We want a small, simple robot vacuum for people in flats with tile, wood or vinyl floors: someone presses one button and leaves it to it. It should sweep, suck up and then wipe with a damp washable cloth. It doesn't need to know where it is. It just has to keep moving, and get itself away from a wall or a chair leg. We plan 200,000 a year.

It has to get under low furniture, so keep it below 55 mm high, and below 280 mm across with everything that sticks out. Keep it under 800 g. The sweeping should reach at least 15 mm beyond the body, because the dirt sits along the skirting. Aim for 0.15 to 0.25 m/s. It should take crumbs up to 4 mm and hold at least 0.08 litres of dirt. People must be able to empty it without tools and without turning it over, and change the cloth and any worn sweeping parts by hand.

It runs on a 3.7 V lithium supply, draws 5 W at most while cleaning, and lasts an hour on a charge. Charging is from an ordinary 5 V, 0.5 A USB port through the lead we already stock, which ends in a 3.5 x 1.35 mm barrel plug, centre positive. A full charge should take under 5 hours, and the machine mustn't run while it's plugged in. It will get stuck under sofas and pick up hair with nobody watching, so a jam mustn't end in a hot motor.

## Design

**1. What the brief means in newtons**

I carry 0.695 kg, so the weight is 6.8 N. Jams, hair and walls are everyday loads. The hour of running needs 5 Wh at the 5 W limit.

**2. One driven turret instead of two driven wheels**

Two driven wheels with a motor each would steer better. But they must reverse to leave a wall, so the brushes would need a third motor, and something would have to sense the wall. The extra gearboxes would also stand beside the 110 mm wide dust box, where the cell and the brush towers go.

I use one motor and a turret 77 mm ahead of the centre. A vertical shaft comes down through it and drives a cross axle through bevel gears. The turret hangs free on that shaft. While the wheels roll, it keeps its heading. When a wall stops them, the shaft carries the turret round until they find a free way. No sensor is needed.

Two free wheels, 128 mm apart and 45 mm behind the centre, complete the stance. With the mass near the centre, the turret carries 6.8 x 45/122 = 2.5 N.

**3. Keeping a heading, and losing it at a wall**

- The turret's load runs on a thrust ring of about 6.8 mm mean radius. Its drag is 2.5 N x 6.8 mm x 0.3 = 5 N mm.
- The turret holds its heading while the shaft torque stays below that, so the robot may drag with at most 5 x 11/15 / 10 mm = 0.37 N. I estimate 0.27 N.
- At a wall the tyres scrub with at most 0.6 x 2.5 N x 11.2 mm = 17 N mm. With the ring that makes 22 N mm, and the brushes add about 8. The drive is rated at 32 N mm on this shaft and peaks at 150. Spinning both wheels on the spot would take 20 N mm, but the swivelling torque adds to one tyre's push and takes from the other's, so one slips first and the turret can turn.

This drag budget also decides the mop and the scraper.

**4. Gearing**

A 130-size motor turns at about 9,000 rpm under load. Three stages of 32:12 and one of 42:12 reduce it 66.4 to 1. The bevel pair steps up 15:11, so the 20 mm wheels turn at 185 rpm, or 0.19 m/s. Acetal runs against PA6 in every mesh.

There is no slip clutch. If wheels and turret both jam at motor stall, the bevel teeth carry 150 N mm / 5 mm = 30 N, which is about 55 MPa at the root. That is close to what these plastics bear, so the teeth need a wider face or a slip clutch unless repeated jams leave them whole.

**5. Sweeping past the rim**

Two brushes of 57 mm radius stand 83.2 mm from the centre, so they reach 83.2 + 57 - 116.2 = 24.0 mm past the bumper diagonally ahead. Straight out to the side they stand 74.5 mm from the middle and reach 74.5 + 57 - 116.2 = 15.3 mm. Bristles 5.5 mm shorter would reach only 9.8 mm there. The long ones bend 6.5 mm on the floor instead of 5.3, but they are softer: they press with 6.5/5.3 x (39.7/45.2)³ = 0.83 of the force, so they add no drag there. Two meshing pulleys on the gearbox turn them opposite ways, toward the middle. Each drives its brush through a round 1.2 mm belt. A 180 mm belt on a 203 mm path is stretched 13% and needs no tensioner. It slips when hair jams a brush, which protects the gears.

**6. Fan under the dust box**

A fan beside the box would save height. But its scroll is over 78 mm across and leaves only the box's front part, which holds 21 cm² x 23.5 mm = 49 cm³ even at the full 55 mm height. Reaching 80 cm³ would take about 12 mm more body length and still leave half the filter.

So the 64 mm impeller lies flat under a shallow rear part of the box. The stack is: scroll cover at 23 mm, box floor at 25.1, box cover at 46.4, deck at 49 and button rim at 50.

Air enters a 53 mm wide nozzle, rises into the box, passes up through the filter and drops down a chimney into the fan. Only what the fabric lets through reaches the impeller. Below the riser's lip the box holds 21 cm² x 18.5 mm + 65 cm² x 9 mm = 97 cm³.

The nozzle's front edge ends level with the base, 5 mm up, so crumbs pass under it. Its rear wall comes down to 2.4 mm, and a soft TPE blade 0.75 mm thick wipes the floor behind it. The blade is 42 mm long, because the bristles would strike the ends of one as wide as the nozzle.

The strip over the scraper lies open to the hand once the dust box is out. Screws would call for a tool at each new blade, so three split pins hold the strip lightly in the base. In use the box sits 0.1 mm above it and keeps it down.

**7. A trailing cloth instead of a pressed pad**

A pad pressed with 2 N would drag with about 1 N, nearly three times what the heading allows. So two hook patches hold the leading edge of a 116 x 61 mm cloth, and the rest trails on the floor by its own wet weight. It wipes and does not scrub. If it began 4 mm further forward, the bristles would strike its corners.

**8. Power and jams**

One 18650 cell of 1.5 Ah holds 5.55 Wh. The charger gives 0.45 A, within the USB port's limit.

Each motor has a resettable fuse against shorts, but a stall may not open it. The controller's program, which isn't part of this design yet, must therefore read each motor's back-EMF and stop one that stands still. It must also keep both off while charging, and while the cell is above 3.7 V feed them in pulses that average 3.7 V.

Wires run in forks on the base, clear of the belts. The fan's leads lie sunk under the impeller. Cell, motors and charger have different kinds of plug; only the two motors' plugs are alike and could be swapped, so beyond the forks their leads must be too short to reach each other's header.

**Making 200,000 a year**

- Housings, turret, gearbox and dust box: injection-moulded ABS, with walls mostly 1.5 to 2 mm and 0.6 to 2° of draft. Where the mould's halves slide shut on each other, the faces mostly lean 3°.
- Gears and pulleys: moulded acetal and PA6. Brush hubs, rear wheels and impeller: PP. Tyres and scraper: TPE.
- The three shafts: cold-headed steel, each with a collar that sets the place of one pressed gear. The other parts pressed on them stop on the floors of blind bores.
- Filter fabric, fan seal and cloth: die-cut from the roll.
- Bought: motors, cell, belts, bristles, pins, plugs, socket and 23 tapping screws.

**Assembly and service**

1. Load the gearbox tray with pins, shafts, gears and motor. Close it and fit the pulleys.
2. Screw it over the well in the base. Fit turret, turret gear, axle and cap from below.
3. Fit the cell's socket, brush pulleys and belts, then nozzle, scraper and clamp strip.
4. Fit fan motor, impeller, cover and seal, then rear wheels, charging socket and board.
5. Lay the top upside down with rim, box and lid in it. Drop in button and bumper, turn the base onto it and drive six screws.
6. Add cell, door, cloth and brushes.

The lid opens 100° and the dust box lifts out. Brushes click off and the cloth peels off. Under the box, the clamp strip pulls up by its ends and frees the scraper. The cell is behind a door with one screw.

**Check against the brief**

- Height under 55 mm: met, 50 mm over the button rim.
- Width under 280 mm: met, 263 mm over the brushes.
- Mass under 800 g: met, 695 g.
- Reach of 15 mm: met as drawn, 131.5 - 116.2 = 15.3 mm past the widest part and 24.0 mm diagonally ahead. Trimming tolerance and wear can take the 0.3 mm to spare, so a longer bristle has to be worked out. The bristles' drag along a skirting and the pickup beside the short scraper blade are to be tested.
- Speed: 0.19 m/s by calculation at 3.7 V, within the range. Below 3.7 V it follows the cell's voltage and may drop below 0.15 m/s near the end of a charge, so the voltage at which the controller must end the run has to be worked out and tested.
- Crumbs of 4 mm: the 5 mm inlet passes them; lifting them is to be tested. The turret's underside hangs to 3.1 mm and pushes some aside.
- Dirt, 0.08 litres: met, 0.097. The riser has no flap, so a tipped robot can spill. Until it has one, the box must come out before the robot is turned over.
- Power under 5 W: met by calculation, 3.7 V x 1.1 A = 4.1 W running at the nominal voltage. A full cell at 4.2 V would drive both motors harder, to about 4.1 x (4.2 / 3.7)² = 5.3 W. So the controller's program must then switch them on for only 3.7 / 4.2 = 88% of the time, which gives 4.2 V x 1.1 A x 0.88 = 4.1 W. This is to be tested; starting peaks are higher, up to 4.2 V x 2.3 A = 9.7 W on a full cell, and the buyer must say whether the limit covers them.
- One hour: met on a new cell, 5.55 Wh / 5 W = 1.1 h. A cell worn to 80% would give 0.9 h at 5 W, so the measured draw must stay below 4.4 W or the cell must grow to 1.7 Ah.
- Charge under 5 hours: 1.5 / 0.45 = 3.3 h plus the taper, about 4 h; to be tested.
- Charging lead: met, the socket is for a 3.5 x 1.35 mm plug and wired centre positive.
- One button to start, and no running while charging: both depend on the controller's program; to be tested.
- Emptying, cloth, brushes and scraper without tools: met. The box lifts out with the robot on its wheels. The scraper is changed from above, with the dust box out. The box lets go at about 20 N, more than the robot weighs, so the other hand must hold it down.
- Keeping a heading and getting away from walls: to be tested, since both rest on friction.
- Wiping by the cloth's wet weight alone: to be tested.
- Jams: missed. The stall guard is software and still to be tested, and without it a stalled motor may stay powered. Each motor needs a thermal cut-out that works without the program; its rating and place have to be worked out.
- Stairs: missed. Nothing senses a drop, so the user must block them off. Drop sensors round the rim must stop the drive motor before a wheel goes over; their places and the distance it coasts have to be worked out. The robot then stands at the edge until someone fetches it.

The model that follows has neither the cut-outs nor the drop sensors yet. Both hold up its release, because people could be hurt without them.

design.py (build123d, millimetres) builds the pieces and their assembly, and ends with product, the parts list, where each made piece names the folder of its shop programs. Its other words: bodies: what moves as one, the first standing still; joins: how the copies of a body hold; joints: a tree, each at 0 in the pose drawn; after: joints that move first; holds_by: the pair that keeps a setting, or hand, or load; stops: copies that meet at the end of a range; couples: gears, screws, belts and cables; followers: pushed along until they touch; rolls: how it runs on the floor; cables: drawn only; order: each copy with the way it comes from, and how far; show: about six seconds of the product at work; comes_out: pulls right out; along: threaded on before the wire is fixed; in_place: wound, tied or threaded where it sits; limbs: a latch, tab or flap that bends as part of its piece; yearly: how many are made in a year; spec: the ratings, loads, sizes and flows of such a product; turn: leaves its place by turning; drives: what moves each axis. Part 1 of 3:

FILE: design.py
"""Round sweeping, suction and mopping robot with a bump-and-go drive. The front is +y."""
import math

from build123d import *


# Mouldings
DRAFT = 1
FINE_DRAFT = 0.6
WALL = 2
THIN = 1.5
SHUT_OFF = 3  # lean of the edges along which the mould's halves shut on each other
CORNER, SMALL_CORNER, ROOT = 0.8, 0.6, 0.4  # inside radii between walls, between thin walls, and at the foot of bosses and ribs
PILOT = 1.7  # for 2.2 mm tapping screws
CLEAR = 2.4
BOSS = 4.8
CASE_PILOT = 2.05  # for 2.6 mm tapping screws
CASE_CLEAR = 2.9
LEAD_IN = 0.7  # chamfer of the dust box's mouths and of the spigots that enter them

# Body
BODY_R = 115
UNDER = 5  # floor clearance
FLOOR = UNDER + 2.4  # top of the base plate
DECK = 49
DECK_R = 102.3
DECK_STEP = 1
SHOULDER_R = 11.6
SIDE_DRAFT = 2
SHELL_END_Y = -4.8  # the full-width wall ends here, and the bumper takes over
BASE_R = 112.6
RIM_TOP = 14
CASE_SCREWS = [(s * x, y) for x, y in ((53.5, 78.5), (105, -16), (60, -86)) for s in (1, -1)]
TOWER_TOP = 32
TOWER_SEAT = TOWER_TOP - WALL

# Exhaust band
BAND_W, BAND_Z0, BAND_Z1, BAND_DEEP = 107, 8.5, 34, 0.5
SLOT_COLUMNS, SLOT_BLIND, SLOT_PITCH = 19, 3, 2.8  # the pitch is in degrees
SLOT_W, SLOT_H, SLOT_ROWS = 2.6, 8.5, (16.5, 28)
VENTS, VENT, VENT_PITCH, VENT_Y = 4, (5, 8), 9, -103  # in the floor of the exhaust duct
LABEL, LABEL_Y, LABEL_DEEP = (36, 12), -89, 0.3  # sunk panel for the rating marks

# Bumper
BUMPER_R = 116.2
BUMPER_TOP = 48.3
BUMPER_LIP_R = 104.5
BUMPER_SHOULDER = 10.3
BUMPER_END_Y = -3.7
HOOK_ANGLES = (5, 45, 135, 175)
HOOK_TOP, HOOK_HALF, HOOK_BACK, HOOK_FACE, HOOK_BARB = 22, 0.95, 99, 100.6, 2.8
RELIEF_AT, RELIEF_TURN = -1.7, 10  # bevel inside each end: where it meets the end, and its angle to the wall

# Lid
LID_R, LID_FRONT, LID_CORNER = 92.2, 60.8, 17
OPENING_R, OPENING_FRONT, OPENING_CORNER = 92.8, 61.8, 14
RECESS, TUB_WALL = 41.2, 1.6  # floor and wall of the recess under the lid
NOTCH_R, NOTCH_Y, NOTCH_DEEP = 23.4, -74.4, 3.7
HINGE_X, HINGE_Y, HINGE_Z = 52, 70, 45  # swan-neck hinge under the deck
HINGE_PIN, HINGE_ARM, ARM_DRAFT, NECK_T, SADDLE_T = 3.2, 14, 3, 2.7, 3
NECK_R = HINGE_Y - LID_FRONT - 0.02
SADDLE_X = HINGE_X + HINGE_ARM / 2
LID_OPEN = 100
HEEL, HEEL_BACK = 259.3, 276.8  # where the neck turns up to the pivot, in degrees about it
CATCH_W, CATCH_BACK, CATCH_BEAD, CATCH_CREST, CATCH_TIP, KEEPER_Z = 10, -90.3, 1, 32.7, 29.8, 33.6

# Button
BUTTON_Y0, BUTTON_Y1, BUTTON_CORNER_Y = 71.7, 88.6, 85.6
BUTTON_NARROW, BUTTON_WIDE = 15, 21  # half widths
BEZEL_W, BEZEL_H = 2, 1
COLLAR = 42.4  # lower end of the rim's skirt
BUTTON_LOW = COLLAR - 1.5  # the button's flange
RIM_ARM, RIM_BARB = 3, 0.35  # half the width of the rim's snap arms, and how far they bend: 1% of strain
RIM_CATCH, CATCH_ROOM = COLLAR - 0.05, 0.25  # the barbs' faces, and the room in which they click in under the shell's collar
SWITCH_Y, SWITCH_H, SWITCH_TRAVEL = 80, 5, 0.25

# Turret
TURRET_Y = 77
WELL_R, CAP_R = 18.9, 17.9
WHEEL_R, WHEEL_W, WHEEL_X, HUB_R = 10, 4.6, 11.2, 8
TURRET_HALF, TURRET_ROOF = 8.6, 16.2
NECK_D, NECK_PLAY, SLEEVE_D, SLEEVE_Z = 6, 0.2, 9, 18  # the turret's neck runs in a sleeve under the gearbox
THRUST_R = 7.4  # the ring that carries the front's weight; its drag of 5 N mm keeps the heading
CAP_TOP = UNDER + 1.6
CAP_SCREWS = [(0, 11), (0, -11)]
SHAFT, SHAFT_POINT = 2, 0.25
TIGHT, LOOSE = 1.95, 2.15  # bores that grip a shaft, and greased ones that run on it
STOP_D, STOP_T, BLIND_END = 3, 0.5, 0.8  # each press ends on a shaft's collar, or on the floor of a blind bore
AXLE_L, AXLE_STOP = 2 * (WHEEL_X - BLIND_END) + WHEEL_W, -2.8

# Gears
MODULE, BACKLASH, SHIFT = 0.5, 0.06, 0.3
PINION, WHEEL, OUTPUT, PULLEY_GEAR = 12, 32, 42, 24
BEVEL_MODULE, BEVEL_FACE, BEVEL_SHIFT, TURRET_TEETH, AXLE_TEETH = 0.8, 2.5, 0.2, 15, 11
STAGE = WHEEL / PINION
GEARBOX_RATIO = STAGE**3 * OUTPUT / PINION
TURRET_RATIO = AXLE_TEETH / TURRET_TEETH
STAGE_GAP = MODULE * (PINION + WHEEL) / 2
OUTPUT_GAP = MODULE * (PINION + OUTPUT) / 2
FACE = 2.4
LEVELS = (23, 25.8, 28.7)  # undersides of the output, third and second wheels

# Gearbox, about the turret's axis
CASE_R, CASE_NOSE_R = 20, 11
CASE_Z0, SPLIT, CASE_Z1 = 21, 27.2, 33.2
THIRD = Vector(MODULE * PULLEY_GEAR / 2, -math.sqrt(OUTPUT_GAP**2 - (MODULE * PULLEY_GEAR / 2) ** 2))
IDLER = Vector(-THIRD.X, THIRD.Y)
CROWN = Vector(22, -25)
SECOND = THIRD + ((CROWN - THIRD).normalized() * STAGE_GAP).rotate(Axis.Z, math.degrees(math.acos((CROWN - THIRD).length / 2 / STAGE_GAP)))
MOTOR_X = CROWN.X + 13.5
GEARBOX_SCREWS = [(-20.7, 9), (25, 0.5), (48, -39)]
GEARBOX_MOUNTS = [(-23, -7), (2, -30), (30.5, -6.5), (19, 15)]  # all round the turret, which pushes the gearbox up
MOUNT_WAYS, EAR_HALF, EAR_RIB = (17, 57, 206, 218), 4.1, 1.3  # each ear points that way to the case's wall
PIN_Z, PIN_L = 20.9, 12
TURRET_SHAFT_Z, TURRET_SHAFT_L = 12.4, 21  # its top stands out of the cover, for the anvil of the press
PULLEY_SHAFT_Z, PULLEY_SHAFT_L = 20.8, 17.5  # its foot stands out of the tray likewise
TURRET_SHAFT_STOP, PULLEY_SHAFT_STOP = LEVELS[0] - TURRET_SHAFT_Z, LEVELS[1] + FACE - STOP_T - PULLEY_SHAFT_Z

# Brushes and belts
BRUSH_X, BRUSH_Y, BRUSH_R = 74.5, 37, 57  # they sweep 15.3 mm past the bumper's sides
TUFTS, TUFT_ANGLE, TUFT_TIP_W = 6, 20, 18
TUFT_ROOT, TUFT_Z, TUFT_RAKE, TUFT_DEEP = 2.4, 4, 12, 5
BRUSH_HUB_R, BRUSH_LOW, BRUSH_RIM, DOME_R, DOME_TOP = 12, 2, 9, 14, 12
SPINDLE, DRIVE_D, DRIVE_FLATS, BARB_Z = 6, 5.1, 3.7, 4.9
BARB_RAMP = 30  # of the face that holds the brush, which pulls off with about 16 N
BARB_CREST = BARB_Z - (SPINDLE - DRIVE_D) / 2 / math.tan(math.radians(BARB_RAMP))
BELT, BELT_Z, SMALL_PULLEY, LARGE_PULLEY = 1.2, 37.4, 9.5, 25
PULLEY_Z0, PULLEY_Z1 = BELT_Z - 1.7, BELT_Z + 1.7
SPINDLE_SEAT = PULLEY_Z0 - 0.4
BELT_SPAN = Vector(BRUSH_X, BRUSH_Y - TURRET_Y) - THIRD

# Rear wheels
REAR_X, REAR_Y, REAR_R, REAR_W, REAR_PIN_L = 64, -45, 12, 7, 18
POCKET_HALF, PIN_END = 4.2, REAR_PIN_L / 2 + 0.2
FINGER_SLIT, FINGER_ROOT, FINGER_CREST, FINGER_BARB, FINGER_T = 1, UNDER + 1, REAR_R - 0.9, 0.25, 0.95
PIN_SEAT = SHAFT / 2 + 0.05

# Inlet
INLET_HALF, INLET_Y0, INLET_Y1 = 26.5, 16.5, 24.5
FLANGE_TOP = FLOOR + 1.4
NOZZLE_LOW = 2.4  # its rear wall; the front one ends at the base, and lets in all that passes under the body
SCRAPER_Y, SCRAPER_HALF = 12.6, 21  # its ends stay clear of the brushes
SCRAPER_T, SCRAPER_DRAFT = 0.75, 0.55  # a thin blade of 50 Shore A, which neither carries the body nor drags the turret off its heading
STRIP_Y, STRIP_SEAT = 6, 11.8
STRIP_PIN, STRIP_PIN_TIP = 3, FLOOR - 0.4
STRIP_PINS = [(x, STRIP_Y) for x in (-24, 0, 24)]  # the strip pulls off by hand when the dust box is out, and frees a worn scraper

# Fan, about its axis
FAN_Y = -45
IMPELLER_R, BLADES = 32, 14
IMPELLER_Z0, IMPELLER_Z1 = 9.5, 20.5
SCROLL_R, SCROLL_STEP, SCROLL_TOP, SCROLL_CROTCH = 35.5, 2.5, 21.5, 3.6
EYE_R, GUARD_TOP, GUARD_RIBS = 21, 31, 7
FAN_EAR, SKIRT = 19, 1.2
FAN_SCREWS = [(8.5, -39), (34.5, 26), (-36.5, 28.5), (-43.5, -45)]
FAN_SEAT, FAN_POCKET = 8.4, 18.8
CHANNEL_W, CHANNEL_DEEP, CHANNEL_END = 3, 1.3, -48  # the motor's leads lie sunk in the floor
PINCH_XS, PINCH_W = (-23, -31), 2.1
LEAD_Z = FLOOR - CHANNEL_DEEP / 2

# Dust box
BIN_HALF, BIN_Y0, BIN_Y1, BIN_CORNER = 55, -78, 36, 20
BIN_STEP_Y, BIN_DEEP, BIN_SHALLOW, BIN_LEDGE, BIN_TOP = 2.4, 15.6, 25.1, 40.3, 45
BIN_PLAY, BIN_SHEET, BIN_WALL, BIN_RIM, CHIMNEY_R = 0.6, 1.4, 2.2, 1.45, 22.7
BIN_HINGE_Y, BIN_HINGE_Z, BIN_HINGE_X, KNUCKLE_R, KNUCKLE_W, BIN_PIN_HOLE = -81, 44.2, 22, 2.2, 8, 1.97
RISER_TOP = 35.5  # the dirt settles below the lip of the inlet's riser
CLICK_Y, CLICK_HALF, CLICK_Z, CLICK_ROOT, CLICK_DEEP = FAN_Y + 3, 4, 28.2, 39.2, 0.5  # beside the fan's seal
CLICK_X = BIN_HALF - (BIN_TOP - CLICK_Z) * math.tan(math.radians(DRAFT))
LATCH_HALF, LATCH_Y, LATCH_Z, LATCH_DEEP, LATCH_RAMP, LATCH_TIP = 5, BIN_Y1 + 0.15, 36.6, 0.45, 30, 34.4  # the cover's hook, which lets go at about 6 N
SEAL_ID, SEAL_OD, SEAL_T = 47, 53, 3  # soft open-cell foam, which the box squeezes by 30% with about 3 N
FABRIC, FABRIC_INSET, FABRIC_SQUEEZE, GRID_PITCH, GRID_T = 0.5, BIN_RIM + 0.15, 0.1, 20, 1.4
GRID_Z = BIN_LEDGE + FABRIC - FABRIC_SQUEEZE
THROAT_R, THROAT_Z, THROAT_RAMP, FILTER_HOLE = 21.1, 37.4, 45, 44.8  # the chimney narrows to a collar, which stands through the filter
GRIP_HALF, GRIP_Z, GATE_POST, GRID_POSTS = 4.6, BIN_TOP - GRID_T, 2.2, (50, 90, 130, 230, 270, 310)
LEG_HALF, LEG_BARB, LEG_TIP, LEG_SAG = 3, 0.35, 35, 0.17  # the flat legs touch the round throat at their edges
LEG_FACE, LEG_CREST = THROAT_R - LEG_SAG - 0.2, THROAT_R - LEG_SAG + LEG_BARB

# Cell bay, charging socket, board and mop
BAY_X, BAY_HALF, BAY_Y0, BAY_Y1, BAY_TOP = 85.5, 10, -55, 18, 26.2
NOOK_X, NOOK_Y0, NOOK_TOP = 59, -17, 21  # beside the cell, for its plug and lead
CONNECTOR_AT, CONNECTOR_HOLE = (67, -7), (13, 6.4)
DOOR_TOP, DOOR_SCREW_Y, DOOR_SEAT, DOOR_EAR, DOOR_BOSS = UNDER + 1.6, BAY_Y0 - 4, 6.9, 8.5, 15
CELL_D, CELL_L, CELL_Y, CELL_Z = 18.6, 69, BAY_Y0 + 0.7, 16.3  # 18650 with its protection board; the bay takes 19.2 x 70
JACK_X, JACK_Y, JACK_Z, JACK_WAY = -104, -32, 20, 12  # the grip of a 3.5 x 1.35 plug passes through the shell
JACK_TAG_PITCH = 2.6
BOARD_HALF, BOARD_Y0, BOARD_Y1, BOARD_CORNER = 36, 68.5, 94.5, (7, 2)
BOARD_NOTCH = (17, 4)  # half its width, and its depth: room for the pulleys
BOARD_Z, BOARD_T = 36.4, 1.6
BOARD_SCREWS = [(13, 87), (-13, 87)]
BOARD_RESTS = [(13, 75), (-13, 75)]
HEADER_MOUTH, MOTOR_HEADER_Y, SUPPLY_HEADER_Y = 35.2, 73.5, 85.4
PH, XH, ZH = (2, 2, 7.9, 6, 5.5), (3, 2.5, 10.9, 7, 6), (2, 1.5, 6, 6, 3.7)  # JST headers: pins, pitch, width, depth, height
PLUG_OUT, CONNECTOR_TOP, CELL_PLUG_OUT = 2.3, 8, 8
WIRE, CELL_WIRE = 1.1, 1.3  # 26 and 22 AWG
FORKS = [((56, 59.5), 90, 2.3), ((-52, 52), 0, 2.3), ((-64, 4), 0, 2.3), ((41.5, 58), 0, 4.2)]  # place, turn and width of the slot
FORK_TOP, LOWER_PAIR, UPPER_PAIR = 13.9, 9.2, 11.5
MOP_W, MOP_L, MOP_Y, MOP_T, MOP_CORNER = 116, 61, -49, 2, 4  # its front corners stay clear of the brushes
PATCH, PATCH_T, PATCH_X = (30, 24), 1, 39
PATCH_Y = MOP_Y + (MOP_L - PATCH[1]) / 2 - 1  # they hold the leading edge clear of the floor; the rest trails on it by its own weight
MOP_LIFT, MOP_HELD, MOP_DROOP, MOP_BEND_R = UNDER - 2 * PATCH_T - MOP_T, PATCH[1] + 2, 10, 10
MOP_RAMP = (MOP_LIFT - (2 * MOP_BEND_R + MOP_T) * (1 - math.cos(math.radians(MOP_DROOP)))) / math.sin(math.radians(MOP_DROOP))

# Motors of the 130 and 300 sizes
M130_D, M130_FLATS, M130_L, M130_CAP, M130_TABS, M130_SHAFT_L, M130_BOSS, M130_BOSS_H = 20.1, 15.1, 25, 5, 3, 7, 6.1, 1.6
M130_TAB_X = 6.6
M300_D, M300_L, M300_CAP, M300_SHAFT_L, M300_BOSS, M300_BOSS_H = 24.4, 12.3, 2.5, 7, 6, 1.2
IMPELLER_TOP = FAN_SEAT + M300_L + M300_SHAFT_L + 1

ON_FLOOR = (Align.CENTER, Align.CENTER, Align.MIN)
HANGING = (Align.CENTER, Align.CENTER, Align.MAX)


def slope(degrees):
    return math.tan(math.radians(degrees))


def polar(r, degrees, centre=(0, 0)):
    return centre[0] + r * math.cos(math.radians(degrees)), centre[1] + r * math.sin(math.radians(degrees))


def bearing(v):
    return math.degrees(math.atan2(v.Y, v.X))


def outline(*points, plane=Plane.XY):
    """A closed outline of straight lines; a point in a list of its own is the middle of an arc."""
    runs = [run for run in zip(points, points[1:] + points[:1], points[2:] + points[:2]) if not isinstance(run[0], list)]
    with BuildSketch() as sketch:
        add(Face(Wire([Edge.make_three_point_arc(a, b[0], c) if isinstance(b, list) else Edge.make_line(a, b) for a, b, c in runs])))
    return plane * sketch.sketch


def rect(x0, x1, y0, y1, radius=0):
    with BuildSketch() as sketch:
        with Locations(((x0 + x1) / 2, (y0 + y1) / 2)):
            if radius:
                RectangleRounded(abs(x1 - x0), abs(y1 - y0), radius)
            else:
                Rectangle(abs(x1 - x0), abs(y1 - y0))
    return sketch.sketch


def drafted(sketch, z0, z1, angle=DRAFT, edge=0):
    """The sketch stands at z0 and narrows toward z1, where its edge may have a radius."""
    way = (0, 0, math.copysign(1, z1 - z0))
    with BuildPart() as block:
        extrude(Plane.XY.offset(z0) * sketch, abs(z1 - z0), dir=way)
        if angle:
            draft([face for face in block.faces() if abs(face.normal_at().Z) < 0.5], Plane((0, 0, z0), z_dir=way), angle)
        if edge:
            fillet(level(block, z1).edges(), edge)
    return block.part


def level(part, z):
    """The flat faces at that height."""
    return part.faces().filter_by(Plane.XY).filter_by_position(Axis.Z, z - 0.01, z + 0.01)


def feet(part, z, *places):
    """The edges round all that stands on, or hangs from, the flat faces at that height; or only round the bosses at these places."""
    wires = ShapeList(wire for face in level(part, z) for wire in face.inner_wires())
    if places:
        wires = [wires.sort_by_distance(Vector(at) + (0, 0, z))[0] for at in places]
    return [edge for wire in wires for edge in wire.edges()]


def upright(edges):
    """The edges that run along the pull."""
    return edges.filter_by(lambda edge: abs(edge.tangent_at(0.5).Z) > 0.7)


def turned(*points):
    """An outline of (r, z), revolved about Z."""
    with BuildPart() as body:
        revolve(outline(*points, plane=Plane.XZ), Axis.Z)
    return body.part


def peg(d, z0, z1, angle=DRAFT):
    """A round boss or hole, d across at z0, that narrows toward z1."""
    return turned((0, z0), (d / 2, z0), (d / 2 - abs(z1 - z0) * slope(angle), z1), (0, z1))


def pilot(z0, z1, d=PILOT):
    """A cored hole for a tapping screw that enters at z0."""
    return peg(d + 0.05, z0, z1, FINE_DRAFT)


def across(points, x0, x1):
    """An outline of (y, z), extruded from x0 to x1."""
    with BuildPart() as body:
        extrude(outline(*points, plane=Plane.YZ.offset(x0)), abs(x1 - x0), dir=(math.copysign(1, x1 - x0), 0, 0))
    return body.part


def rod(d, x0, x1, y, z):
    with BuildPart() as body:
        with Locations(((x0 + x1) / 2, y, z)):
            Cylinder(d / 2, abs(x1 - x0), rotation=(0, 90, 0))
    return body.part


def cut(*bodies):
    add(list(bodies), mode=Mode.SUBTRACT)


# ---------------------------------------------------------------- outlines that several pieces share


def lid_outline(r, front, corner):
    x = math.sqrt(r**2 - front**2)
    with BuildSketch() as sketch:
        add(outline((x, front), (-x, front), [(0, -r)]))
        fillet(sketch.vertices(), corner)
    return sketch.sketch


def button_outline(grow):
    narrow, wide = BUTTON_NARROW + 0.65 * grow, BUTTON_WIDE + 1.45 * grow
    low, corner = BUTTON_Y0 - grow, BUTTON_CORNER_Y + 0.65 * grow
    with BuildSketch() as sketch:
        add(outline((-narrow, low), (narrow, low), (wide, corner), [(0, BUTTON_Y1 + grow)], (-wide, corner)))
        upper = sketch.vertices().group_by(Axis.Y)[-1]
        fillet(sketch.vertices().group_by(Axis.Y)[0], max(4 + grow, 1))
        fillet(upper, max(1.5 + grow, 0.7))
    return sketch.sketch


def inlet_outline(grow):
    half, corner = INLET_HALF + grow, INLET_Y1 - 3 + 0.8 * grow
    with BuildSketch() as sketch:
        add(outline((-half, INLET_Y0 - grow), (half, INLET_Y0 - grow), (half, corner), [(0, INLET_Y1 + grow)], (-half, corner)))
        fillet(sketch.vertices(), 1.5 + grow)
    return sketch.sketch


def scroll_outline(grow=0):
    """The fan's spiral of three arcs and its duct to the exhaust band, about the fan's axis."""
    half = SCROLL_STEP / 2
    first, second, third = (half, half), (-half, half), (-half, -half)
    r1, r2, r3 = (SCROLL_R + k * SCROLL_STEP for k in range(3))
    tongue = polar(r1, 245, first)
    with BuildSketch() as sketch:
        add(outline(tongue, [polar(r1, 300, first)], polar(r1, 0, first), [polar(r2, 45, second)], polar(r2, 90, second), [polar(r3, 135, third)],
                    polar(r3, 180, third), (-35, -75), (35, -75), (35, -57), (-9, -46)))
        if grow:
            offset(amount=grow)
            fillet(sketch.vertices().sort_by_distance(tongue)[:2], SCROLL_CROTCH - grow)
        else:
            fillet(sketch.vertices().sort_by_distance(tongue)[0], 0.8)
    return sketch.sketch


def bin_outline(grow):
    return rect(-BIN_HALF - grow, BIN_HALF + grow, BIN_Y0 - grow, BIN_Y1 + grow, BIN_CORNER + grow)


def bin_body(grow, shallow, deep, edge, step, floor=True):
    """The dust box and its well: deep over the inlet, shallow over the fan. edge and step are the radii of its edges and of the step's corner; the well has no deep floor."""
    with BuildPart() as body:
        add(drafted(bin_outline(grow), BIN_TOP, deep))
        cut(drafted(rect(-70, 70, -100, BIN_STEP_Y - grow), deep, shallow, edge=step))
        sides = upright(body.edges()).filter_by_position(Axis.Y, BIN_STEP_Y - grow - 1, BIN_STEP_Y - grow)
        fillet(sides + (level(body, deep).edges() if floor else []), edge)  # it runs on round the shallow floor
    return body.part


def side_cone(inset):
    return peg(2 * (BODY_R - inset), UNDER, DECK, SIDE_DRAFT)


# ---------------------------------------------------------------- top shell


def shell_body(inset):
    """The skin of the top shell, or what lies inset inside it."""
    centre, r = (DECK_R, DECK - DECK_STEP - SHOULDER_R), SHOULDER_R - inset
    drum, end = DECK_R - 0.9 * inset, SHELL_END_Y - inset
    flare = [(110 - 0.3 * inset, end), [(104 - 0.75 * inset, -1.6 - 0.7 * inset)], (101 - inset, 4 - 0.5 * inset)]
    left = [(-flare[2][0], flare[2][1]), [(-flare[1][0][0], flare[1][0][1])], (-flare[0][0], end)]
    crown = [(drum, DECK - inset)] if inset else [(drum, DECK - DECK_STEP), (drum - 0.7, DECK)]
    shoulder = turned((0, UNDER), (BODY_R - inset, UNDER), polar(r, SIDE_DRAFT, centre), [polar(r, 45, centre)], polar(r, 90, centre), (0, centre[1] + r))
    with BuildPart() as body:
        add(shoulder.rotate(Axis.Z, 90))
        add(drafted(outline((-130, -130), (130, -130), (130, end), *flare, *left, (-130, end)), UNDER, DECK, FINE_DRAFT), mode=Mode.INTERSECT)
        if inset == WALL:
            fillet(body.edges().filter_by(GeomType.PARABOLA).group_by(Axis.Y)[0], 2 * WALL)  # behind the end walls
            fillet(body.edges().filter_by(GeomType.HYPERBOLA).group_by(Axis.Y)[0], CORNER)
            add(shoulder.rotate(Axis.Z, 90) & peg(260, UNDER, FLOOR + 0.2, 0))  # the base plate runs under the inner walls
        add(turned((0, UNDER), (drum + (DECK - UNDER) * slope(FINE_DRAFT), UNDER), *crown, (0, DECK - inset)))
        if inset:
            fillet(level(body, DECK - inset).edges(), CORNER)
    return body.part


def shell_tub(grow):
    """The recess under the lid and the dust box's well with its two finger dishes, or grow outside them."""
    top, edge, mouth = DECK - 0.5 if grow else DECK, CORNER + grow, CORNER + TUB_WALL - grow
    with BuildPart() as dish:
        add(peg(28 + 2 * grow, RECESS + 0.5, 33 - grow, 25))
        fillet(level(dish, 33 - grow).edges(), edge)
    with BuildPart() as tub:
        add(bin_body(BIN_PLAY + grow, BIN_SHALLOW - grow, FLOOR + 1, edge, mouth, floor=False))
        hook_room = drafted(rect(-LATCH_HALF - 1.4 - grow, LATCH_HALF + 1.4 + grow, BIN_Y1 - 4, BIN_Y1 + 4.5 + grow, 1 + grow), RECESS + 0.5, LATCH_TIP - 0.8 - grow, edge=SMALL_CORNER + grow)  # for the cover's hook
        add([hook_room, *[dish.part.moved(Location((s * BIN_HALF, -18), 90 + 90 * s)) for s in (1, -1)]])
        if grow == TUB_WALL:
            fillet(tub.edges(Select.NEW).filter_by_position(Axis.Z, 0, RECESS), CORNER + 0.2)
        add(drafted(lid_outline(OPENING_R + grow, OPENING_FRONT + grow, OPENING_CORNER + grow), top, RECESS - grow, 3, edge))
        fillet(feet(tub, RECESS - grow), mouth)
    return tub.part


def notch_scoop(grow):
    top = DECK - 0.5 * bool(grow)
    return turned((0, top), (NOTCH_R + 1.3 * grow, top), [(NOTCH_R - 3 + grow, DECK - 2.6 - 0.8 * grow)], (NOTCH_R - 7 + 0.4 * grow, DECK - NOTCH_DEEP - 0.5 - grow),
                  (0, DECK - NOTCH_DEEP - 0.5 - grow)).moved(Location((0, NOTCH_Y)))


def shell_slots():
    """Ways for the lid's hinge arms, and the ramps under the deck that their heels stop on."""
    axis = (HINGE_Y, HINGE_Z + 0.02)
    hub, heel = polar(HINGE_PIN / 2, 180 - LID_OPEN, axis), polar(NECK_R, HEEL - LID_OPEN, axis)
    with BuildPart() as slots:
        for s in (1, -1):
            add(across([hub, heel, (heel[0], hub[1])], s * (SADDLE_X - HINGE_ARM - 0.4), s * (SADDLE_X + 0.4)))
            add(drafted(rect(s * (SADDLE_X - HINGE_ARM - 0.8), s * (SADDLE_X + 5), 57.3, HINGE_Y + 3.5), RECESS - 3, DECK - WALL, 3))
    return slots.part


def catch_slot():
    """The way down to the keeper of the lid's catch, with a lead-in."""
    half, back, front = CATCH_W / 2 + 1, CATCH_BACK - 0.6, CATCH_BACK + 3.5
    with BuildPart() as slot:
        add([drafted(rect(-half, half, back, front), RECESS, KEEPER_Z, 3), drafted(rect(-half - 0.6, half + 0.6, back - 0.6, front + 0.6), RECESS, RECESS - 1.2, 35)])
    return slot.part


def click_slots(under):
    """Slits and a window that free a tongue in each side of the well."""
    ways = [(CLICK_Y + k * CLICK_HALF, 1.4, CLICK_ROOT) for k in (1, -1)] + [(CLICK_Y, CLICK_HALF, under)]
    return [drafted(rect(s * (CLICK_X - 1.4), s * (CLICK_X + 5), y - half, y + half), BIN_SHALLOW - 2, top, 3) for s in (1, -1) for y, half, top in ways]


def click_pair(points, half):
    """An outline of (x, z) from the dust box's click, on both sides."""
    with BuildPart() as pair:
        for s in (1, -1):
            extrude(outline(*[(s * (CLICK_X + x), CLICK_Z + z) for x, z in points], plane=Plane.XZ.offset(-CLICK_Y)), half, both=True)
    return pair.part


def hook_notches():
    """Notches in the front wall, over the bumper's hooks."""
    half = HOOK_HALF + (HOOK_TOP - FLOOR) * slope(SHUT_OFF)
    return [drafted(rect(HOOK_BACK - 1, DECK_R + 2, -half, half), FLOOR, HOOK_TOP + 0.1, SHUT_OFF).rotate(Axis.Z, angle) for angle in HOOK_ANGLES]


def band_prism(grow=0):
    with BuildPart() as prism:
        extrude(Plane.XZ.offset(90) * rect(-BAND_W / 2 - grow, BAND_W / 2 + grow, BAND_Z0 - grow, BAND_Z1 + grow, 2.5 + grow), 70)
    return prism.part


def slot_places(blind):
    """The lower row is open but for its outer columns; the upper row is blind."""
    middle = SLOT_COLUMNS // 2
    return [((BODY_R - 1) * math.sin(math.radians(k * SLOT_PITCH)), z) for k in range(-middle, middle + 1) for z in SLOT_ROWS
            if blind == (abs(k) > middle - SLOT_BLIND or z == SLOT_ROWS[1])]


def exhaust_band():
    """The sunk band with its slots, as what is cut from the wall."""
    with BuildPart() as band:
        add(band_prism())
        cut(side_cone(BAND_DEEP))
        for blind in (True, False):
            with BuildSketch(Plane.XZ.offset(95)):
                with Locations(*slot_places(blind)):
                    RectangleRounded(SLOT_W, SLOT_H, 0.8)
            extrude(amount=25)
            if blind:
                cut(side_cone(2 * BAND_DEEP))
    return band.part


def make_top_shell():
    with BuildPart() as bosses:
        for at in CASE_SCREWS:
            with Locations(at):
                add(peg(5.8, DECK, TOWER_TOP, FINE_DRAFT))
                cut(pilot(TOWER_TOP, DECK - (1.6 if math.hypot(*at) < DECK_R else 3.6), CASE_PILOT))
        add(shell_body(1), mode=Mode.INTERSECT)
    with BuildPart() as shell:
        add(shell_body(0))
        cut(shell_body(WALL))
        cut(rod(JACK_WAY, -120, -100, JACK_Y, JACK_Z))  # way in for the charging plug
        add([shell_tub(TUB_WALL), drafted(button_outline(0.6), DECK - 1, RIM_CATCH + CATCH_ROOM)])
        fillet(feet(shell, DECK - WALL), CORNER)
        add(notch_scoop(1.8))
        cut(shell_tub(0))
        fillet(shell.faces().filter_by(Plane.XY).sort_by(Axis.Z)[-1].inner_wires()[0].edges(), 0.6)
        cut(notch_scoop(0))
        add(drafted(rect(-CATCH_W / 2 - 2.5, CATCH_W / 2 + 2.5, CATCH_BACK - 2.3, CATCH_BACK + 0.5), RECESS - TUB_WALL / 2, KEEPER_Z))  # keeper
        add(click_pair([(0.7, 2.2), (-CLICK_DEEP, 0.1), (-CLICK_DEEP, 0), (0.7, -1.2), (1.2, -1.2), (1.2, 2.2)], CLICK_HALF))  # beads that hold the dust box
        cut(shell_slots(), catch_slot(), *click_slots(CLICK_Z - 2))
        with Locations((0, FAN_Y)):
            cut(peg(SEAL_OD + 2, BIN_SHALLOW + 1, SCROLL_TOP, 0))  # the fan's eye
        cut(drafted(button_outline(-0.8), COLLAR, DECK, FINE_DRAFT))
        add(bosses.part)
        cut(*hook_notches(), exhaust_band())
    return shell.part


# ---------------------------------------------------------------- bumper, lid, button


def bumper_ends():
    """What the bumper's ends are cut back by."""
    flare = [(112, BUMPER_END_Y + 0.45), [(106.8, -0.8)], (104.2, 5.5)]
    left = [(-104.2, 5.5), [(-106.8, -0.8)], (-112, BUMPER_END_Y + 0.45)]
    return drafted(outline((-130, -130), (130, -130), (130, flare[0][1]), *flare, *left, (-130, flare[0][1])), DECK, UNDER - 1, FINE_DRAFT)


def bumper_profile(inset):
    centre, r = (BUMPER_LIP_R + 0.6, BUMPER_TOP - BUMPER_SHOULDER), BUMPER_SHOULDER - inset
    return [(BUMPER_R - inset, UNDER), polar(r, 1.5, centre), [polar(r, 45, centre)], polar(r, 90, centre), (BUMPER_LIP_R + 0.05 * (1 - inset), BUMPER_TOP - inset)]


def rib_edge():
    """The inner edge of the bumper's ribs, from the lip down to the hook."""
    r, z = bumper_profile(WALL)[-1]
    return [(r, z), (r - (z - HOOK_TOP) * slope(SHUT_OFF), HOOK_TOP)]


def bumper_reliefs():
    """A bevel inside each end, which runs out at the shoulder and leans the wall's inner edge."""
    r, z = bumper_profile(WALL)[1]
    relief = drafted(rect(-8, (z - UNDER) * slope(SHUT_OFF), -7, 10), UNDER, z, SHUT_OFF).moved(Location(polar(r - 0.02, RELIEF_AT), RELIEF_TURN))
    return [relief, relief.mirror(Plane.YZ)]


def make_bumper():
    outer, middle, inner, inward = bumper_profile(0), bumper_profile(WALL / 2), bumper_profile(WALL), HOOK_BACK - 2
    with BuildPart() as rib:
        extrude(outline((inward + 1, UNDER), *middle[:-1], (inward + 1, BUMPER_TOP - WALL / 2), plane=Plane.XZ), 2, both=True)
        add(drafted(rect(90, 125, -HOOK_HALF, HOOK_HALF), DECK, FLOOR, 0.55), mode=Mode.INTERSECT)
    with BuildPart() as bumper:
        add(turned(*outer[:-1], (inward, BUMPER_TOP), (inward, BUMPER_TOP - WALL), *inner[-2::-1]).rotate(Axis.Z, -90))
        add([rib.part.rotate(Axis.Z, angle) for angle in HOOK_ANGLES])
        fillet(upright(bumper.edges(Select.NEW).filter_by(GeomType.HYPERBOLA)), ROOT)
        # the lip, and under it each rib's hook, which reaches through a notch in the shell's front wall and stands behind it
        hook = [(HOOK_FACE, HOOK_TOP), (HOOK_FACE - 0.2, HOOK_TOP + HOOK_BARB), (HOOK_BACK + 0.1, HOOK_TOP + HOOK_BARB), (HOOK_BACK, HOOK_TOP), (HOOK_BACK + 0.3, FLOOR)]
        cut(turned((0, BUMPER_TOP), outer[-1], *rib_edge(), *hook, (0, FLOOR)).rotate(Axis.Z, -90))
        cut(bumper_ends(), *bumper_reliefs())
    return bumper.part


def hinge_arm():
    """Swan neck about the lid's axis, with two gussets and its stub toward +x."""
    axis, pin, stub, under = (HINGE_Y, HINGE_Z), HINGE_PIN / 2, HINGE_ARM / 2 + SADDLE_T + 0.8, DECK - WALL
    inner, outer = NECK_R, NECK_R + NECK_T
    with BuildPart() as gusset:
        add(across([(HINGE_Y - outer + 1, under), (HINGE_Y - outer + 1, under - 4.5), (HINGE_Y - outer - 1, under - 4.5), (HINGE_Y - outer - 16, under)], -1, 1))
        add(drafted(rect(-0.7, 0.7, 30, 70), under, RECESS), mode=Mode.INTERSECT)
    with BuildPart() as arm:
        add(across([(LID_FRONT - 0.02, under), polar(inner, 180, axis), [polar(inner, 220, axis)], polar(inner, HEEL, axis), polar(pin, 180, axis), [polar(pin, 90, axis)],
                    polar(pin, 0, axis), polar(outer, HEEL_BACK, axis), [polar(outer, 225, axis)], polar(outer, 181, axis), (HINGE_Y - outer - 0.1, under)], -HINGE_ARM, HINGE_ARM))
        add(drafted(rect(-HINGE_ARM / 2, HINGE_ARM / 2, 50, 80), under, 30, ARM_DRAFT), mode=Mode.INTERSECT)
        add(turned((0, 0), (pin - 0.02, 0), (pin - 0.02, stub - 0.3), (pin - 0.3, stub), (0, stub)).moved(Location((0, HINGE_Y, HINGE_Z), (0, 90, 0))))
        with GridLocations(HINGE_ARM - 4, 1, 2, 1):
            add(gusset.part)
    return arm.part


def make_lid():
    under, rib = DECK - WALL, 1.5
    with BuildPart() as lid:
        add(drafted(lid_outline(LID_R, LID_FRONT, LID_CORNER), under, DECK, 3))
        fillet(lid.edges().group_by(Axis.Z)[-1], 0.5)
        add(drafted(lid_outline(LID_R - rib, LID_FRONT - rib - 0.8, LID_CORNER - rib), under, RECESS))  # the rim rests in the recess
        cut(drafted(lid_outline(LID_R - rib - 1.3, LID_FRONT - rib - 2.1, LID_CORNER - rib - 1.3), RECESS, under))
        cut(drafted(rect(-CATCH_W / 2 - 2, CATCH_W / 2 + 2, -LID_R, -LID_R + 5), RECESS, under),
            *[drafted(rect(s * (SADDLE_X - HINGE_ARM - 1.2), s * (SADDLE_X + 1.2), LID_FRONT - 6, LID_FRONT), RECESS, under) for s in (1, -1)])
        with BuildSketch(Plane.XY.offset(under)):  # ribs that keep the dust box's cover down
            with GridLocations(40, 1, 3, 1):
                with Locations((0, -14)):
                    Rectangle(1, 130)
            with GridLocations(1, 40, 1, 3):
                with Locations((0, -14)):
                    Rectangle(150, 1)
        extrude(amount=-0.45)
        arm = hinge_arm().moved(Location((HINGE_X, 0, 0)))
        add([arm, arm.mirror(Plane.YZ)])
        back, bead, crest = CATCH_BACK, CATCH_BEAD, CATCH_CREST  # catch under the keeper
        with BuildPart():
            add(across([(back, under), (back, crest + bead), (back - bead, crest), (back - bead, crest - 0.4), (back + 0.35, CATCH_TIP), (back + 1.05, CATCH_TIP), (back + 1.3, under)], -CATCH_W, CATCH_W))
            add(drafted(rect(-CATCH_W / 2, CATCH_W / 2, -100, -80), under, CATCH_TIP), mode=Mode.INTERSECT)
    return lid.part


def make_button_rim():
    arm, barb = RIM_ARM, 0.2 + RIM_BARB
    with BuildPart() as rim:
        add(drafted(button_outline(0), DECK, DECK + BEZEL_H, 45))
        add(drafted(button_outline(-0.95), DECK, COLLAR, FINE_DRAFT))
        for y, s in ((BUTTON_Y0 + 1, -1), (BUTTON_Y1 - 1.1, 1)):
            add(across([(y - s * 0.8, COLLAR + 0.2), (y - s * 0.1, COLLAR + 0.2), (y - s * 0.1, RIM_CATCH), (y + s * barb, RIM_CATCH), (y + s * barb, COLLAR - 0.4), (y - s * 0.2, COLLAR - 1.6),
                        (y - s * 0.8, COLLAR - 1.6)], -arm, arm))
        cut(drafted(button_outline(-BEZEL_W + 0.05), COLLAR - 2, DECK + BEZEL_H, FINE_DRAFT))
        for s in (1, -1):
            cut(drafted(rect(s * arm, s * (arm + 1.3), BUTTON_Y0, BUTTON_Y1), COLLAR - 2, DECK, FINE_DRAFT))
    return rim.part


def make_button():
    top, low, flange = DECK + BEZEL_H - 0.1, BUTTON_LOW, COLLAR - 0.4
    cap, roof = drafted(button_outline(-BEZEL_W - 0.15), low, top, FINE_DRAFT), top - 1.4
    with BuildPart() as hollow:
        add(drafted(button_outline(-BEZEL_W - 1.35), low, roof))
        fillet(upright(hollow.edges()).group_by(Axis.Y)[-1], CORNER)
        fillet(level(hollow, roof).edges(), SMALL_CORNER)
    with BuildPart() as button:
        add([drafted(button_outline(-0.9), low, flange), cap])  # flange, free under the rim
        fillet(feet(button, flange), ROOT)
        cut(drafted(rect(-9, 9, BUTTON_Y0 - 1, BUTTON_Y1 + 1), low, COLLAR + 1, 0) - cap, hollow.part)
        with Locations((0, SWITCH_Y)):
            add(peg(2.8, top - 1, BOARD_Z + BOARD_T + SWITCH_H))  # stem on the switch
        fillet(feet(button, roof), ROOT)
    return button.part


# ---------------------------------------------------------------- base


def wheel_pocket(grow):
    r = REAR_R + 1.2 + grow
    with BuildPart() as pocket:
        add(across([(-r - 0.25, UNDER), (r + 0.25, UNDER), polar(r, 2, (0, REAR_R)), [(0, REAR_R + r)], polar(r, 178, (0, REAR_R))], -9, 9))
        add(drafted(rect(-POCKET_HALF - grow, POCKET_HALF + grow, -20, 20), UNDER, 30, FINE_DRAFT), mode=Mode.INTERSECT)
    return pocket.part


def slot_side(z):
    """A point on the side of a rear wheel pin's slot, which widens downward."""
    return PIN_SEAT + (REAR_R - z) * slope(SHUT_OFF), z


def pin_slot():
    """The way in for a rear wheel's pin, which bears up on the pocket's walls."""
    mouth = slot_side(UNDER)[0]
    return across([(-mouth, UNDER), (mouth, UNDER), (PIN_SEAT, REAR_R), [(0, REAR_R + SHAFT / 2)], (-PIN_SEAT, REAR_R)], -PIN_END, PIN_END)


def pin_fingers():
    """Two springy fingers at each end of the pin; it snaps past their barbs."""
    barb, x0, x1 = SHAFT / 2 - FINGER_BARB, POCKET_HALF + THIN + FINGER_SLIT, PIN_END - FINGER_SLIT
    root = slot_side(FINGER_ROOT)
    side = [root, slot_side(FINGER_CREST - 1.3), (barb, FINGER_CREST - 0.1), (barb, FINGER_CREST + 0.15), (1.08, REAR_R - 0.2), (1.95, REAR_R - 0.2), (root[0] + FINGER_T, FINGER_ROOT)]
    with BuildPart() as finger:
        add(across(side, x0 - 1, x1 + 1))
        add(drafted(rect(x0 - 0.05, x1 + 0.05, 0, 3), FINGER_ROOT, REAR_R, FINE_DRAFT), mode=Mode.INTERSECT)
    pair = [finger.part, finger.part.mirror(Plane.XZ)]
    return pair + [one.mirror(Plane.YZ) for one in pair]


def bay_room(grow=0):
    """The cell's bay with the nook beside it, or grow outside them; the front wall, which has the window for the door's tongue, leans more than the others."""
    low = FLOOR if grow else UNDER
    with BuildPart() as room:
        for x0, x1, y0, top in ((BAY_X - BAY_HALF, BAY_X + BAY_HALF, BAY_Y0, BAY_TOP), (NOOK_X, BAY_X, NOOK_Y0, NOOK_TOP)):
            with BuildPart() as block:
                add(drafted(rect(x0 - grow, x1 + grow, y0 - grow, BAY_Y1 + 5), low, top + grow))
                add(drafted(rect(0, BODY_R, -BODY_R, BAY_Y1 + grow), UNDER, DECK, SHUT_OFF), mode=Mode.INTERSECT)
                fillet(upright(block.edges()), 2 + grow)
    return room.part


def lead_channel():
    """Under the impeller, about the fan's axis; ribs pinch the two leads, and the fan cover's tongue shuts on them."""
    low = FLOOR - CHANNEL_DEEP
    with BuildPart() as channel:
        add(drafted(rect(CHANNEL_END, -16, -CHANNEL_W / 2, CHANNEL_W / 2), FLOOR, low))
        add(drafted(rect(-19, -13.8, -3, 3), FLOOR, low))
        cut(*[drafted(rect(x - 0.6, x + 0.6, s * PINCH_W / 2, s * CHANNEL_W), low, FLOOR) for x in PINCH_XS for s in (1, -1)])
    return channel.part


def base_hollows():
    """All that is open to the underside."""
    mounts = [(x, y + TURRET_Y) for x, y in GEARBOX_MOUNTS]
    return [
        peg(2 * WELL_R, UNDER, CASE_Z0, FINE_DRAFT).moved(Location((0, TURRET_Y))),
        bay_room(),
        drafted(rect(BAY_X - 3.7, BAY_X + 3.7, DOOR_SCREW_Y - 3.7, BAY_Y0 + 5, 3.6), UNDER, DOOR_EAR),
        *[turned((0, UNDER), (DOME_R + 0.8, UNDER), (DOME_R, UNDER + 0.8), (DOME_R - 0.3, DOME_TOP), (0, DOME_TOP)).moved(Location((s * BRUSH_X, BRUSH_Y))) for s in (1, -1)],
        *[wheel_pocket(0).moved(Location((s * REAR_X, REAR_Y))) for s in (1, -1)],
        *[peg(6, UNDER, TOWER_SEAT, FINE_DRAFT).moved(Location(at)) for at in CASE_SCREWS],
        *[peg(2.6, UNDER, 17.5).moved(Location(at)) for at in mounts],
        *[drafted(rect(-VENT[0] / 2, VENT[0] / 2, -VENT[1] / 2, VENT[1] / 2, 0.8), UNDER, FLOOR, 3).moved(Location((0, VENT_Y)) * at) for at in GridLocations(VENT_PITCH, 1, VENTS, 1).local_locations],
        drafted(rect(-LABEL[0] / 2, LABEL[0] / 2, LABEL_Y - LABEL[1] / 2, LABEL_Y + LABEL[1] / 2, 1.5), UNDER, UNDER + LABEL_DEEP, 30),
    ]

def make_base():
    mounts = [(x, y + TURRET_Y) for x, y in GEARBOX_MOUNTS]
    brushes = [(s * BRUSH_X, BRUSH_Y) for s in (1, -1)]
    wheels = [(s * REAR_X, REAR_Y) for s in (1, -1)]
    with BuildPart() as scroll:
        with Locations((0, FAN_Y)):
            add(drafted(scroll_outline(THIN + 0.15), FLOOR, SCROLL_TOP, FINE_DRAFT, SMALL_CORNER))  # rounded like the corner of the cover's skirt
        add(side_cone(BODY_R - BASE_R + 0.3), mode=Mode.INTERSECT)
    with BuildPart() as base:
        # pan, with notches for the bumper's ribs and the shell's end walls
        add(turned((0, UNDER), (BASE_R - 0.8, UNDER), (BASE_R, UNDER + 0.8), (BASE_R - 0.3, RIM_TOP), (BASE_R - 1.5, RIM_TOP), (BASE_R - 1.7, FLOOR), (0, FLOOR)))
        cut(*[drafted(rect(108, 115, -1.1, 1.1), RIM_TOP, FLOOR, 2).rotate(Axis.Z, angle) for angle in HOOK_ANGLES],
            *[drafted(rect(s * 108, s * 115, SHELL_END_Y - WALL - 0.7, SHELL_END_Y + 0.6), RIM_TOP, FLOOR, 2) for s in (1, -1)])
        # fan scroll, motor pocket and cover posts
        add(scroll.part)
        with Locations((0, FAN_Y)):
            cut(drafted(scroll_outline(), SCROLL_TOP, FLOOR, FINE_DRAFT))
            add(turned((10, FLOOR), (M300_D / 2 + 1.4, FLOOR), (M300_D / 2 + 1.2, FAN_POCKET), (M300_D / 2 + 0.3, FAN_POCKET), (M300_D / 2 - 0.045, FAN_POCKET - 0.6), (M300_D / 2 - 0.045, 11),
                       (M300_D / 2 - 0.2, FAN_SEAT), (10.1, FAN_SEAT)))
            cut(peg(M300_BOSS + 2, FLOOR, UNDER + WALL), drafted(rect(-15, -8, -3.2, 3.2), FAN_POCKET, FLOOR), drafted(rect(-46, -39, -1.8, 1.8), SCROLL_TOP, FLOOR, FINE_DRAFT))
            cut(lead_channel())
            with Locations(*FAN_SCREWS):
                add(peg(BOSS + 0.2, FLOOR, FAN_EAR))
                cut(pilot(FAN_EAR, FLOOR))
        # turret well and gearbox posts
        with Locations((0, TURRET_Y)):
            add(peg(2 * (WELL_R + THIN), FLOOR, CASE_Z0 - 0.2, FINE_DRAFT))
        with Locations(*mounts):
            add(peg(BOSS + 0.4, FLOOR, SPLIT - WALL, FINE_DRAFT))
            cut(pilot(SPLIT - WALL, 19.5))
        # brush domes and towers
        with Locations(*brushes):
            add(turned((0, FLOOR), (DOME_R + THIN, FLOOR), (DOME_R + 1.2, DOME_TOP + THIN), (4.9, DOME_TOP + THIN), (4.65, SPINDLE_SEAT), (0, SPINDLE_SEAT)))
            cut(peg(SPINDLE + 0.7, SPINDLE_SEAT, DOME_TOP, 0.55))
        # rear wheel pockets
        with Locations(*wheels):
            add([wheel_pocket(THIN), *[drafted(rect(s * PIN_END, s * (PIN_END + THIN), -2.5, 2.5), FLOOR, REAR_R + 1.5, FINE_DRAFT) for s in (1, -1)]])
        # cell bay and the boss of its door
        add(bay_room(THIN))
        add(drafted(rect(BAY_X - 5.2, BAY_X + 5.2, DOOR_SCREW_Y - 5.2, BAY_Y0 + 6, 5.1), FLOOR, DOOR_EAR + THIN))
        add(drafted(rect(BAY_X - BOSS / 2, BAY_X + BOSS / 2, DOOR_SCREW_Y - BOSS / 2, BAY_Y0 + 2, 2.3), FLOOR, DOOR_BOSS))
        # screw towers; the front two carry the saddles of the lid's hinge
        with Locations(*CASE_SCREWS):
            add(peg(9, FLOOR, TOWER_TOP + 1.2, FINE_DRAFT))
        for at in (*CASE_SCREWS[2:4], (BAY_X + BAY_HALF - 2, BAY_Y0 + 2)):  # webs that tie the side towers and the bay to the rim
            add(drafted(rect(BASE_R - 3.6, BASE_R - 0.8, -3.2, 3.2), FLOOR, RIM_TOP).rotate(Axis.Z, bearing(Vector(at))))
        for s in (1, -1):
            add(drafted(rect(s * (SADDLE_X - 0.2), s * (SADDLE_X + SADDLE_T + 0.5), HINGE_Y - 4.2, HINGE_Y + 4.2), FLOOR, DECK - WALL - 0.3, 0.55))
            post, tower = Vector(s * (SADDLE_X + SADDLE_T / 2), HINGE_Y + 2.8), Vector(s * CASE_SCREWS[0][0], CASE_SCREWS[0][1])
            add(drafted(rect(0, (tower - post).length, -0.9, 0.9), FLOOR, TOWER_SEAT - 1, 0.55).moved(Location(post, bearing(tower - post))))
            saddle, r = (HINGE_Y, HINGE_Z), HINGE_PIN / 2 + 0.1
            cut(across([(HINGE_Y - r - 0.2, DECK), polar(r, 183, saddle), [polar(r, 270, saddle)], polar(r, 357, saddle), (HINGE_Y + r + 0.2, DECK)], s * HINGE_X, s * (SADDLE_X + SADDLE_T + 1)))
        # forks that grip the wires
        for at, turn, slot in FORKS:
            with Locations(Location(at, turn)):
                add([drafted(rect(s * slot / 2, s * (slot / 2 + 1.3), -1.5, 1.5), FLOOR, FORK_TOP, 0.55) for s in (1, -1)])
        # wall of the charging socket, tied to the rim
        add(drafted(rect(JACK_X - 4.9, JACK_X + 0.5, JACK_Y + 6, JACK_Y + 7.6), FLOOR, RIM_TOP - 0.3))
        add(drafted(rect(JACK_X - 0.12, JACK_X + WALL + 0.12, JACK_Y - 8, JACK_Y + 8), FLOOR, JACK_Z + 6.5, 0.55))
        cut(across([(JACK_Y - 3.9, JACK_Z + 7), (JACK_Y - 3.72, JACK_Z - 1.6), [(JACK_Y, JACK_Z - 4.05)], (JACK_Y + 3.72, JACK_Z - 1.6), (JACK_Y + 3.9, JACK_Z + 7)], JACK_X - 1, JACK_X + 3))
        # inlet, scraper slot and the bosses of the clamp strip
        with Locations(*STRIP_PINS):
            add(peg(BOSS + 0.8, FLOOR, STRIP_SEAT))
            cut(peg(STRIP_PIN + 0.1, STRIP_SEAT, STRIP_PIN_TIP - 0.4, 1.7))  # narrows faster than the split pins, and pinches their tips
        cut(drafted(inlet_outline(1.45), FLOOR, UNDER), drafted(rect(-SCRAPER_HALF - 0.2, SCRAPER_HALF + 0.2, SCRAPER_Y - 0.8, SCRAPER_Y + 0.8), FLOOR, UNDER))
        # hollows from below, and the holes through them
        cut(*base_hollows())
        with Locations(*wheels):
            cut(pin_slot(), *[drafted(rect(s * (POCKET_HALF + THIN), s * PIN_END, -3.5, 3.5), FLOOR, FINGER_ROOT) for s in (1, -1)])
            add(pin_fingers())
        with Locations(*CASE_SCREWS):
            cut(turned((0, TOWER_SEAT), (CASE_CLEAR / 2, TOWER_SEAT), (CASE_CLEAR / 2, TOWER_TOP), (3, TOWER_TOP), (3.3, TOWER_TOP + 1.2), (0, TOWER_TOP + 1.2)))
        with Locations((BAY_X, DOOR_SCREW_Y)):
            cut(peg(PILOT, DOOR_EAR, DOOR_BOSS, 0))
        cut(drafted(rect(BAY_X - 4.3, BAY_X + 4.3, BAY_Y1 - 4, BAY_Y1 + 3), BAY_TOP + THIN, FLOOR))  # window for the door's tongue
        with Locations((*CONNECTOR_AT, NOOK_TOP)):
            Box(*CONNECTOR_HOLE, THIN, align=ON_FLOOR, mode=Mode.SUBTRACT)  # panel hole of the cell's socket
        add(drafted(rect(NOOK_X - 0.5, NOOK_X + 2, 5, 6.4), NOOK_TOP + 0.2, DOOR_TOP, 0.55))  # stop for the door's wing
        for s in (1, -1):  # ribs that locate the cell and stop the door
            add(drafted(rect(BAY_X + s * 4.4, BAY_X + s * 6, CELL_Y + CELL_L + 0.7, BAY_Y1 + 0.2), BAY_TOP + 0.2, DOOR_TOP, 0.55))
    return base.part


def make_battery_door():
    front = BAY_Y1 - 0.25
    with BuildPart() as door:
        add(drafted(rect(-BAY_HALF + 0.2, BAY_HALF - 0.2, BAY_Y0 + 0.2, front, 1.8), UNDER, DOOR_TOP, 2))
        add(drafted(rect(NOOK_X - BAY_X + 0.2, 0, NOOK_Y0 + 0.2, front, 1.8), UNDER, DOOR_TOP, 2))  # wing under the nook
        add(drafted(rect(-3.4, 3.4, DOOR_SCREW_Y - 3.4, BAY_Y0 + 5, 3.3), UNDER, DOOR_TOP, 2))
        add(across([(front - 1.4, DOOR_TOP), (front - 0.1, DOOR_TOP), (front - 0.1, FLOOR + 0.05), (front + 1.4, FLOOR + 0.05), (front + 1.4, FLOOR + 1), (front - 1.3, FLOOR + 1.3)], -3.6, 3.6))
        cradle = (0, CELL_Z)
        for y in (-38, -4):
            extrude(outline((-6, DOOR_TOP), (6, DOOR_TOP), (5.9, 9.1), polar(CELL_D / 2 + 0.05, 307, cradle), [polar(CELL_D / 2 + 0.05, 270, cradle)], polar(CELL_D / 2 + 0.05, 233, cradle),
                            (-5.9, 9.1), plane=Plane.XZ.offset(-y)), 0.6, both=True)
        for s in (1, -1):
            add(drafted(rect(s * 7.4, s * 8.6, BAY_Y0 + 3, BAY_Y1 - 6), DOOR_TOP, DOOR_TOP + 3))
        with Locations((0, DOOR_SCREW_Y)):
            add(peg(6.6, DOOR_TOP, DOOR_EAR))
            cut(peg(4.6, UNDER, DOOR_SEAT), peg(CLEAR, UNDER, DOOR_EAR, 0))
    return door.part


# ---------------------------------------------------------------- gears


def tooth(module, teeth, shift):
    """One involute flank of 20 degrees from root to tip, as (radius, half angle); teeth needn't be whole."""
    pitch, pressure = module * teeth / 2, math.radians(20)
    base, root, tip = pitch * math.cos(pressure), pitch - module * (1.25 - shift), pitch + module * (1 + shift)
    half = (module * (math.pi / 2 + 2 * shift * math.tan(pressure)) - BACKLASH) / 2 / pitch + math.tan(pressure) - pressure

    def at(r):
        roll = math.acos(min(base / r, 1))
        return r, math.degrees(half - math.tan(roll) + roll)

    return at(root), at(pitch + shift * module), at(tip)


def toothed(flank, teeth):
    root, middle, tip = flank
    points = []
    for k in range(teeth):
        at = 360 * k / teeth
        points += [polar(root[0], at - root[1]), [polar(middle[0], at - middle[1])], polar(tip[0], at - tip[1]),
                   polar(tip[0], at + tip[1]), [polar(middle[0], at + middle[1])], polar(root[0], at + root[1])]
    return outline(*points)


def spur(teeth, z0, z1, shift=0):
    with BuildPart() as gear:
        extrude(Plane.XY.offset(z0) * toothed(tooth(MODULE, teeth, shift), teeth), z1 - z0, dir=(0, 0, 1))
    return gear.part


def bevel_back(module, mate):
    """How far a bevel gear's back lies from its apex."""
    return module * mate / 2 + 1.1


def bevel(module, teeth, mate, face, shift=0):
    """Straight bevel teeth for shafts at a right angle; the apex is the origin, and the gear lies below it."""
    cone, reach = math.atan2(teeth, mate), module * math.hypot(teeth, mate) / 2
    back_r = reach * math.tan(cone)
    flank = [(r * math.cos(cone), module * mate / 2 - (r - back_r) * math.sin(cone), a / math.cos(cone)) for r, a in tooth(module, teeth / math.cos(cone), shift)]
    (root_r, root_z, _), _, (tip_r, tip_z, _) = flank
    toe = 1 - face / reach
    back = bevel_back(module, mate)
    with BuildPart() as gear:
        loft([Plane.XY.offset(-z) * toothed([(r * z / depth, a) for r, depth, a in flank], teeth) for z in (0.9 * toe * tip_z, back + 0.2)], ruled=True)
        add(turned((0, -back), (tip_r - 0.02, -back), (tip_r - 0.02, -tip_z + 0.1), (toe * tip_r, -toe * tip_z + 0.1), (toe * root_r - 0.1, -toe * root_z - 0.05), (0, -toe * root_z - 0.05)),
            mode=Mode.INTERSECT)
    return gear.part


def bore(d, z0, z1):
    """A shaft's hole with a lead-in at each end."""
    return turned((0, z0), (d / 2 + 0.2, z0), (d / 2, z0 + 0.3), (d / 2, z1 - 0.3), (d / 2 + 0.2, z1), (0, z1))


def blind_bore(mouth, floor):
    """A hole that grips a shaft's end, with a lead-in; the shaft is pressed in to its floor."""
    return turned((0, mouth), (TIGHT / 2 + 0.2, mouth), (TIGHT / 2, mouth + math.copysign(0.3, floor - mouth)), (TIGHT / 2, floor), (0, floor))


def meshed(turn, teeth, other, way):
    """How far a gear is turned to mesh with one that is turned so far, and from which it lies that way."""
    return way + 180 + 180 / other - (turn - way) * teeth / other


def make_motor_pinion():
    tip = CROWN.X - MOTOR_X + M130_SHAFT_L
    with BuildPart() as gear:
        add(bevel(MODULE, PINION, WHEEL, 2.2, SHIFT))
        add([peg(4.6, -8.5, -11), peg(3.2, tip, tip + BLIND_END)])
        cut(blind_bore(-11, tip))
    return gear.part


def make_crown_gear():
    low, top = CASE_Z0 + THIN + 0.12 - SPLIT, LEVELS[2] + FACE + 0.05 - SPLIT
    with BuildPart() as gear:
        add(bevel(MODULE, WHEEL, PINION, 2.2, -SHIFT))
        add([spur(PINION, -3.5, top, SHIFT), peg(5, -3.5, low)])
        cut(bore(LOOSE, low, top))
    return gear.part


def stage_gear(*holes):
    """A wheel with its pinion under it; z = 0 is the wheel's underside."""
    with BuildPart() as gear:
        add([spur(WHEEL, 0, FACE, -SHIFT), spur(PINION, -3.1, 0, SHIFT)])
        cut(turned((2.8, FACE), (2.9, FACE - 0.9), (5.9, FACE - 0.9), (6, FACE)), *holes)
    return gear.part


def make_second_gear():
    return stage_gear(bore(LOOSE, -3.1, FACE))


def make_third_gear():
    return stage_gear(bore(TIGHT, -3.1, FACE - STOP_T), peg(STOP_D + 0.2, FACE, FACE - STOP_T))


def make_output_gear():
    with BuildPart() as gear:
        add([spur(OUTPUT, 0, FACE, -SHIFT), peg(5.2, FACE, 6)])
        cut(turned((2.7, FACE), (2.8, FACE - 0.9), (8.3, FACE - 0.9), (8.4, FACE)), bore(TIGHT, STOP_T, 6), peg(STOP_D + 0.2, 0, STOP_T))
    return gear.part
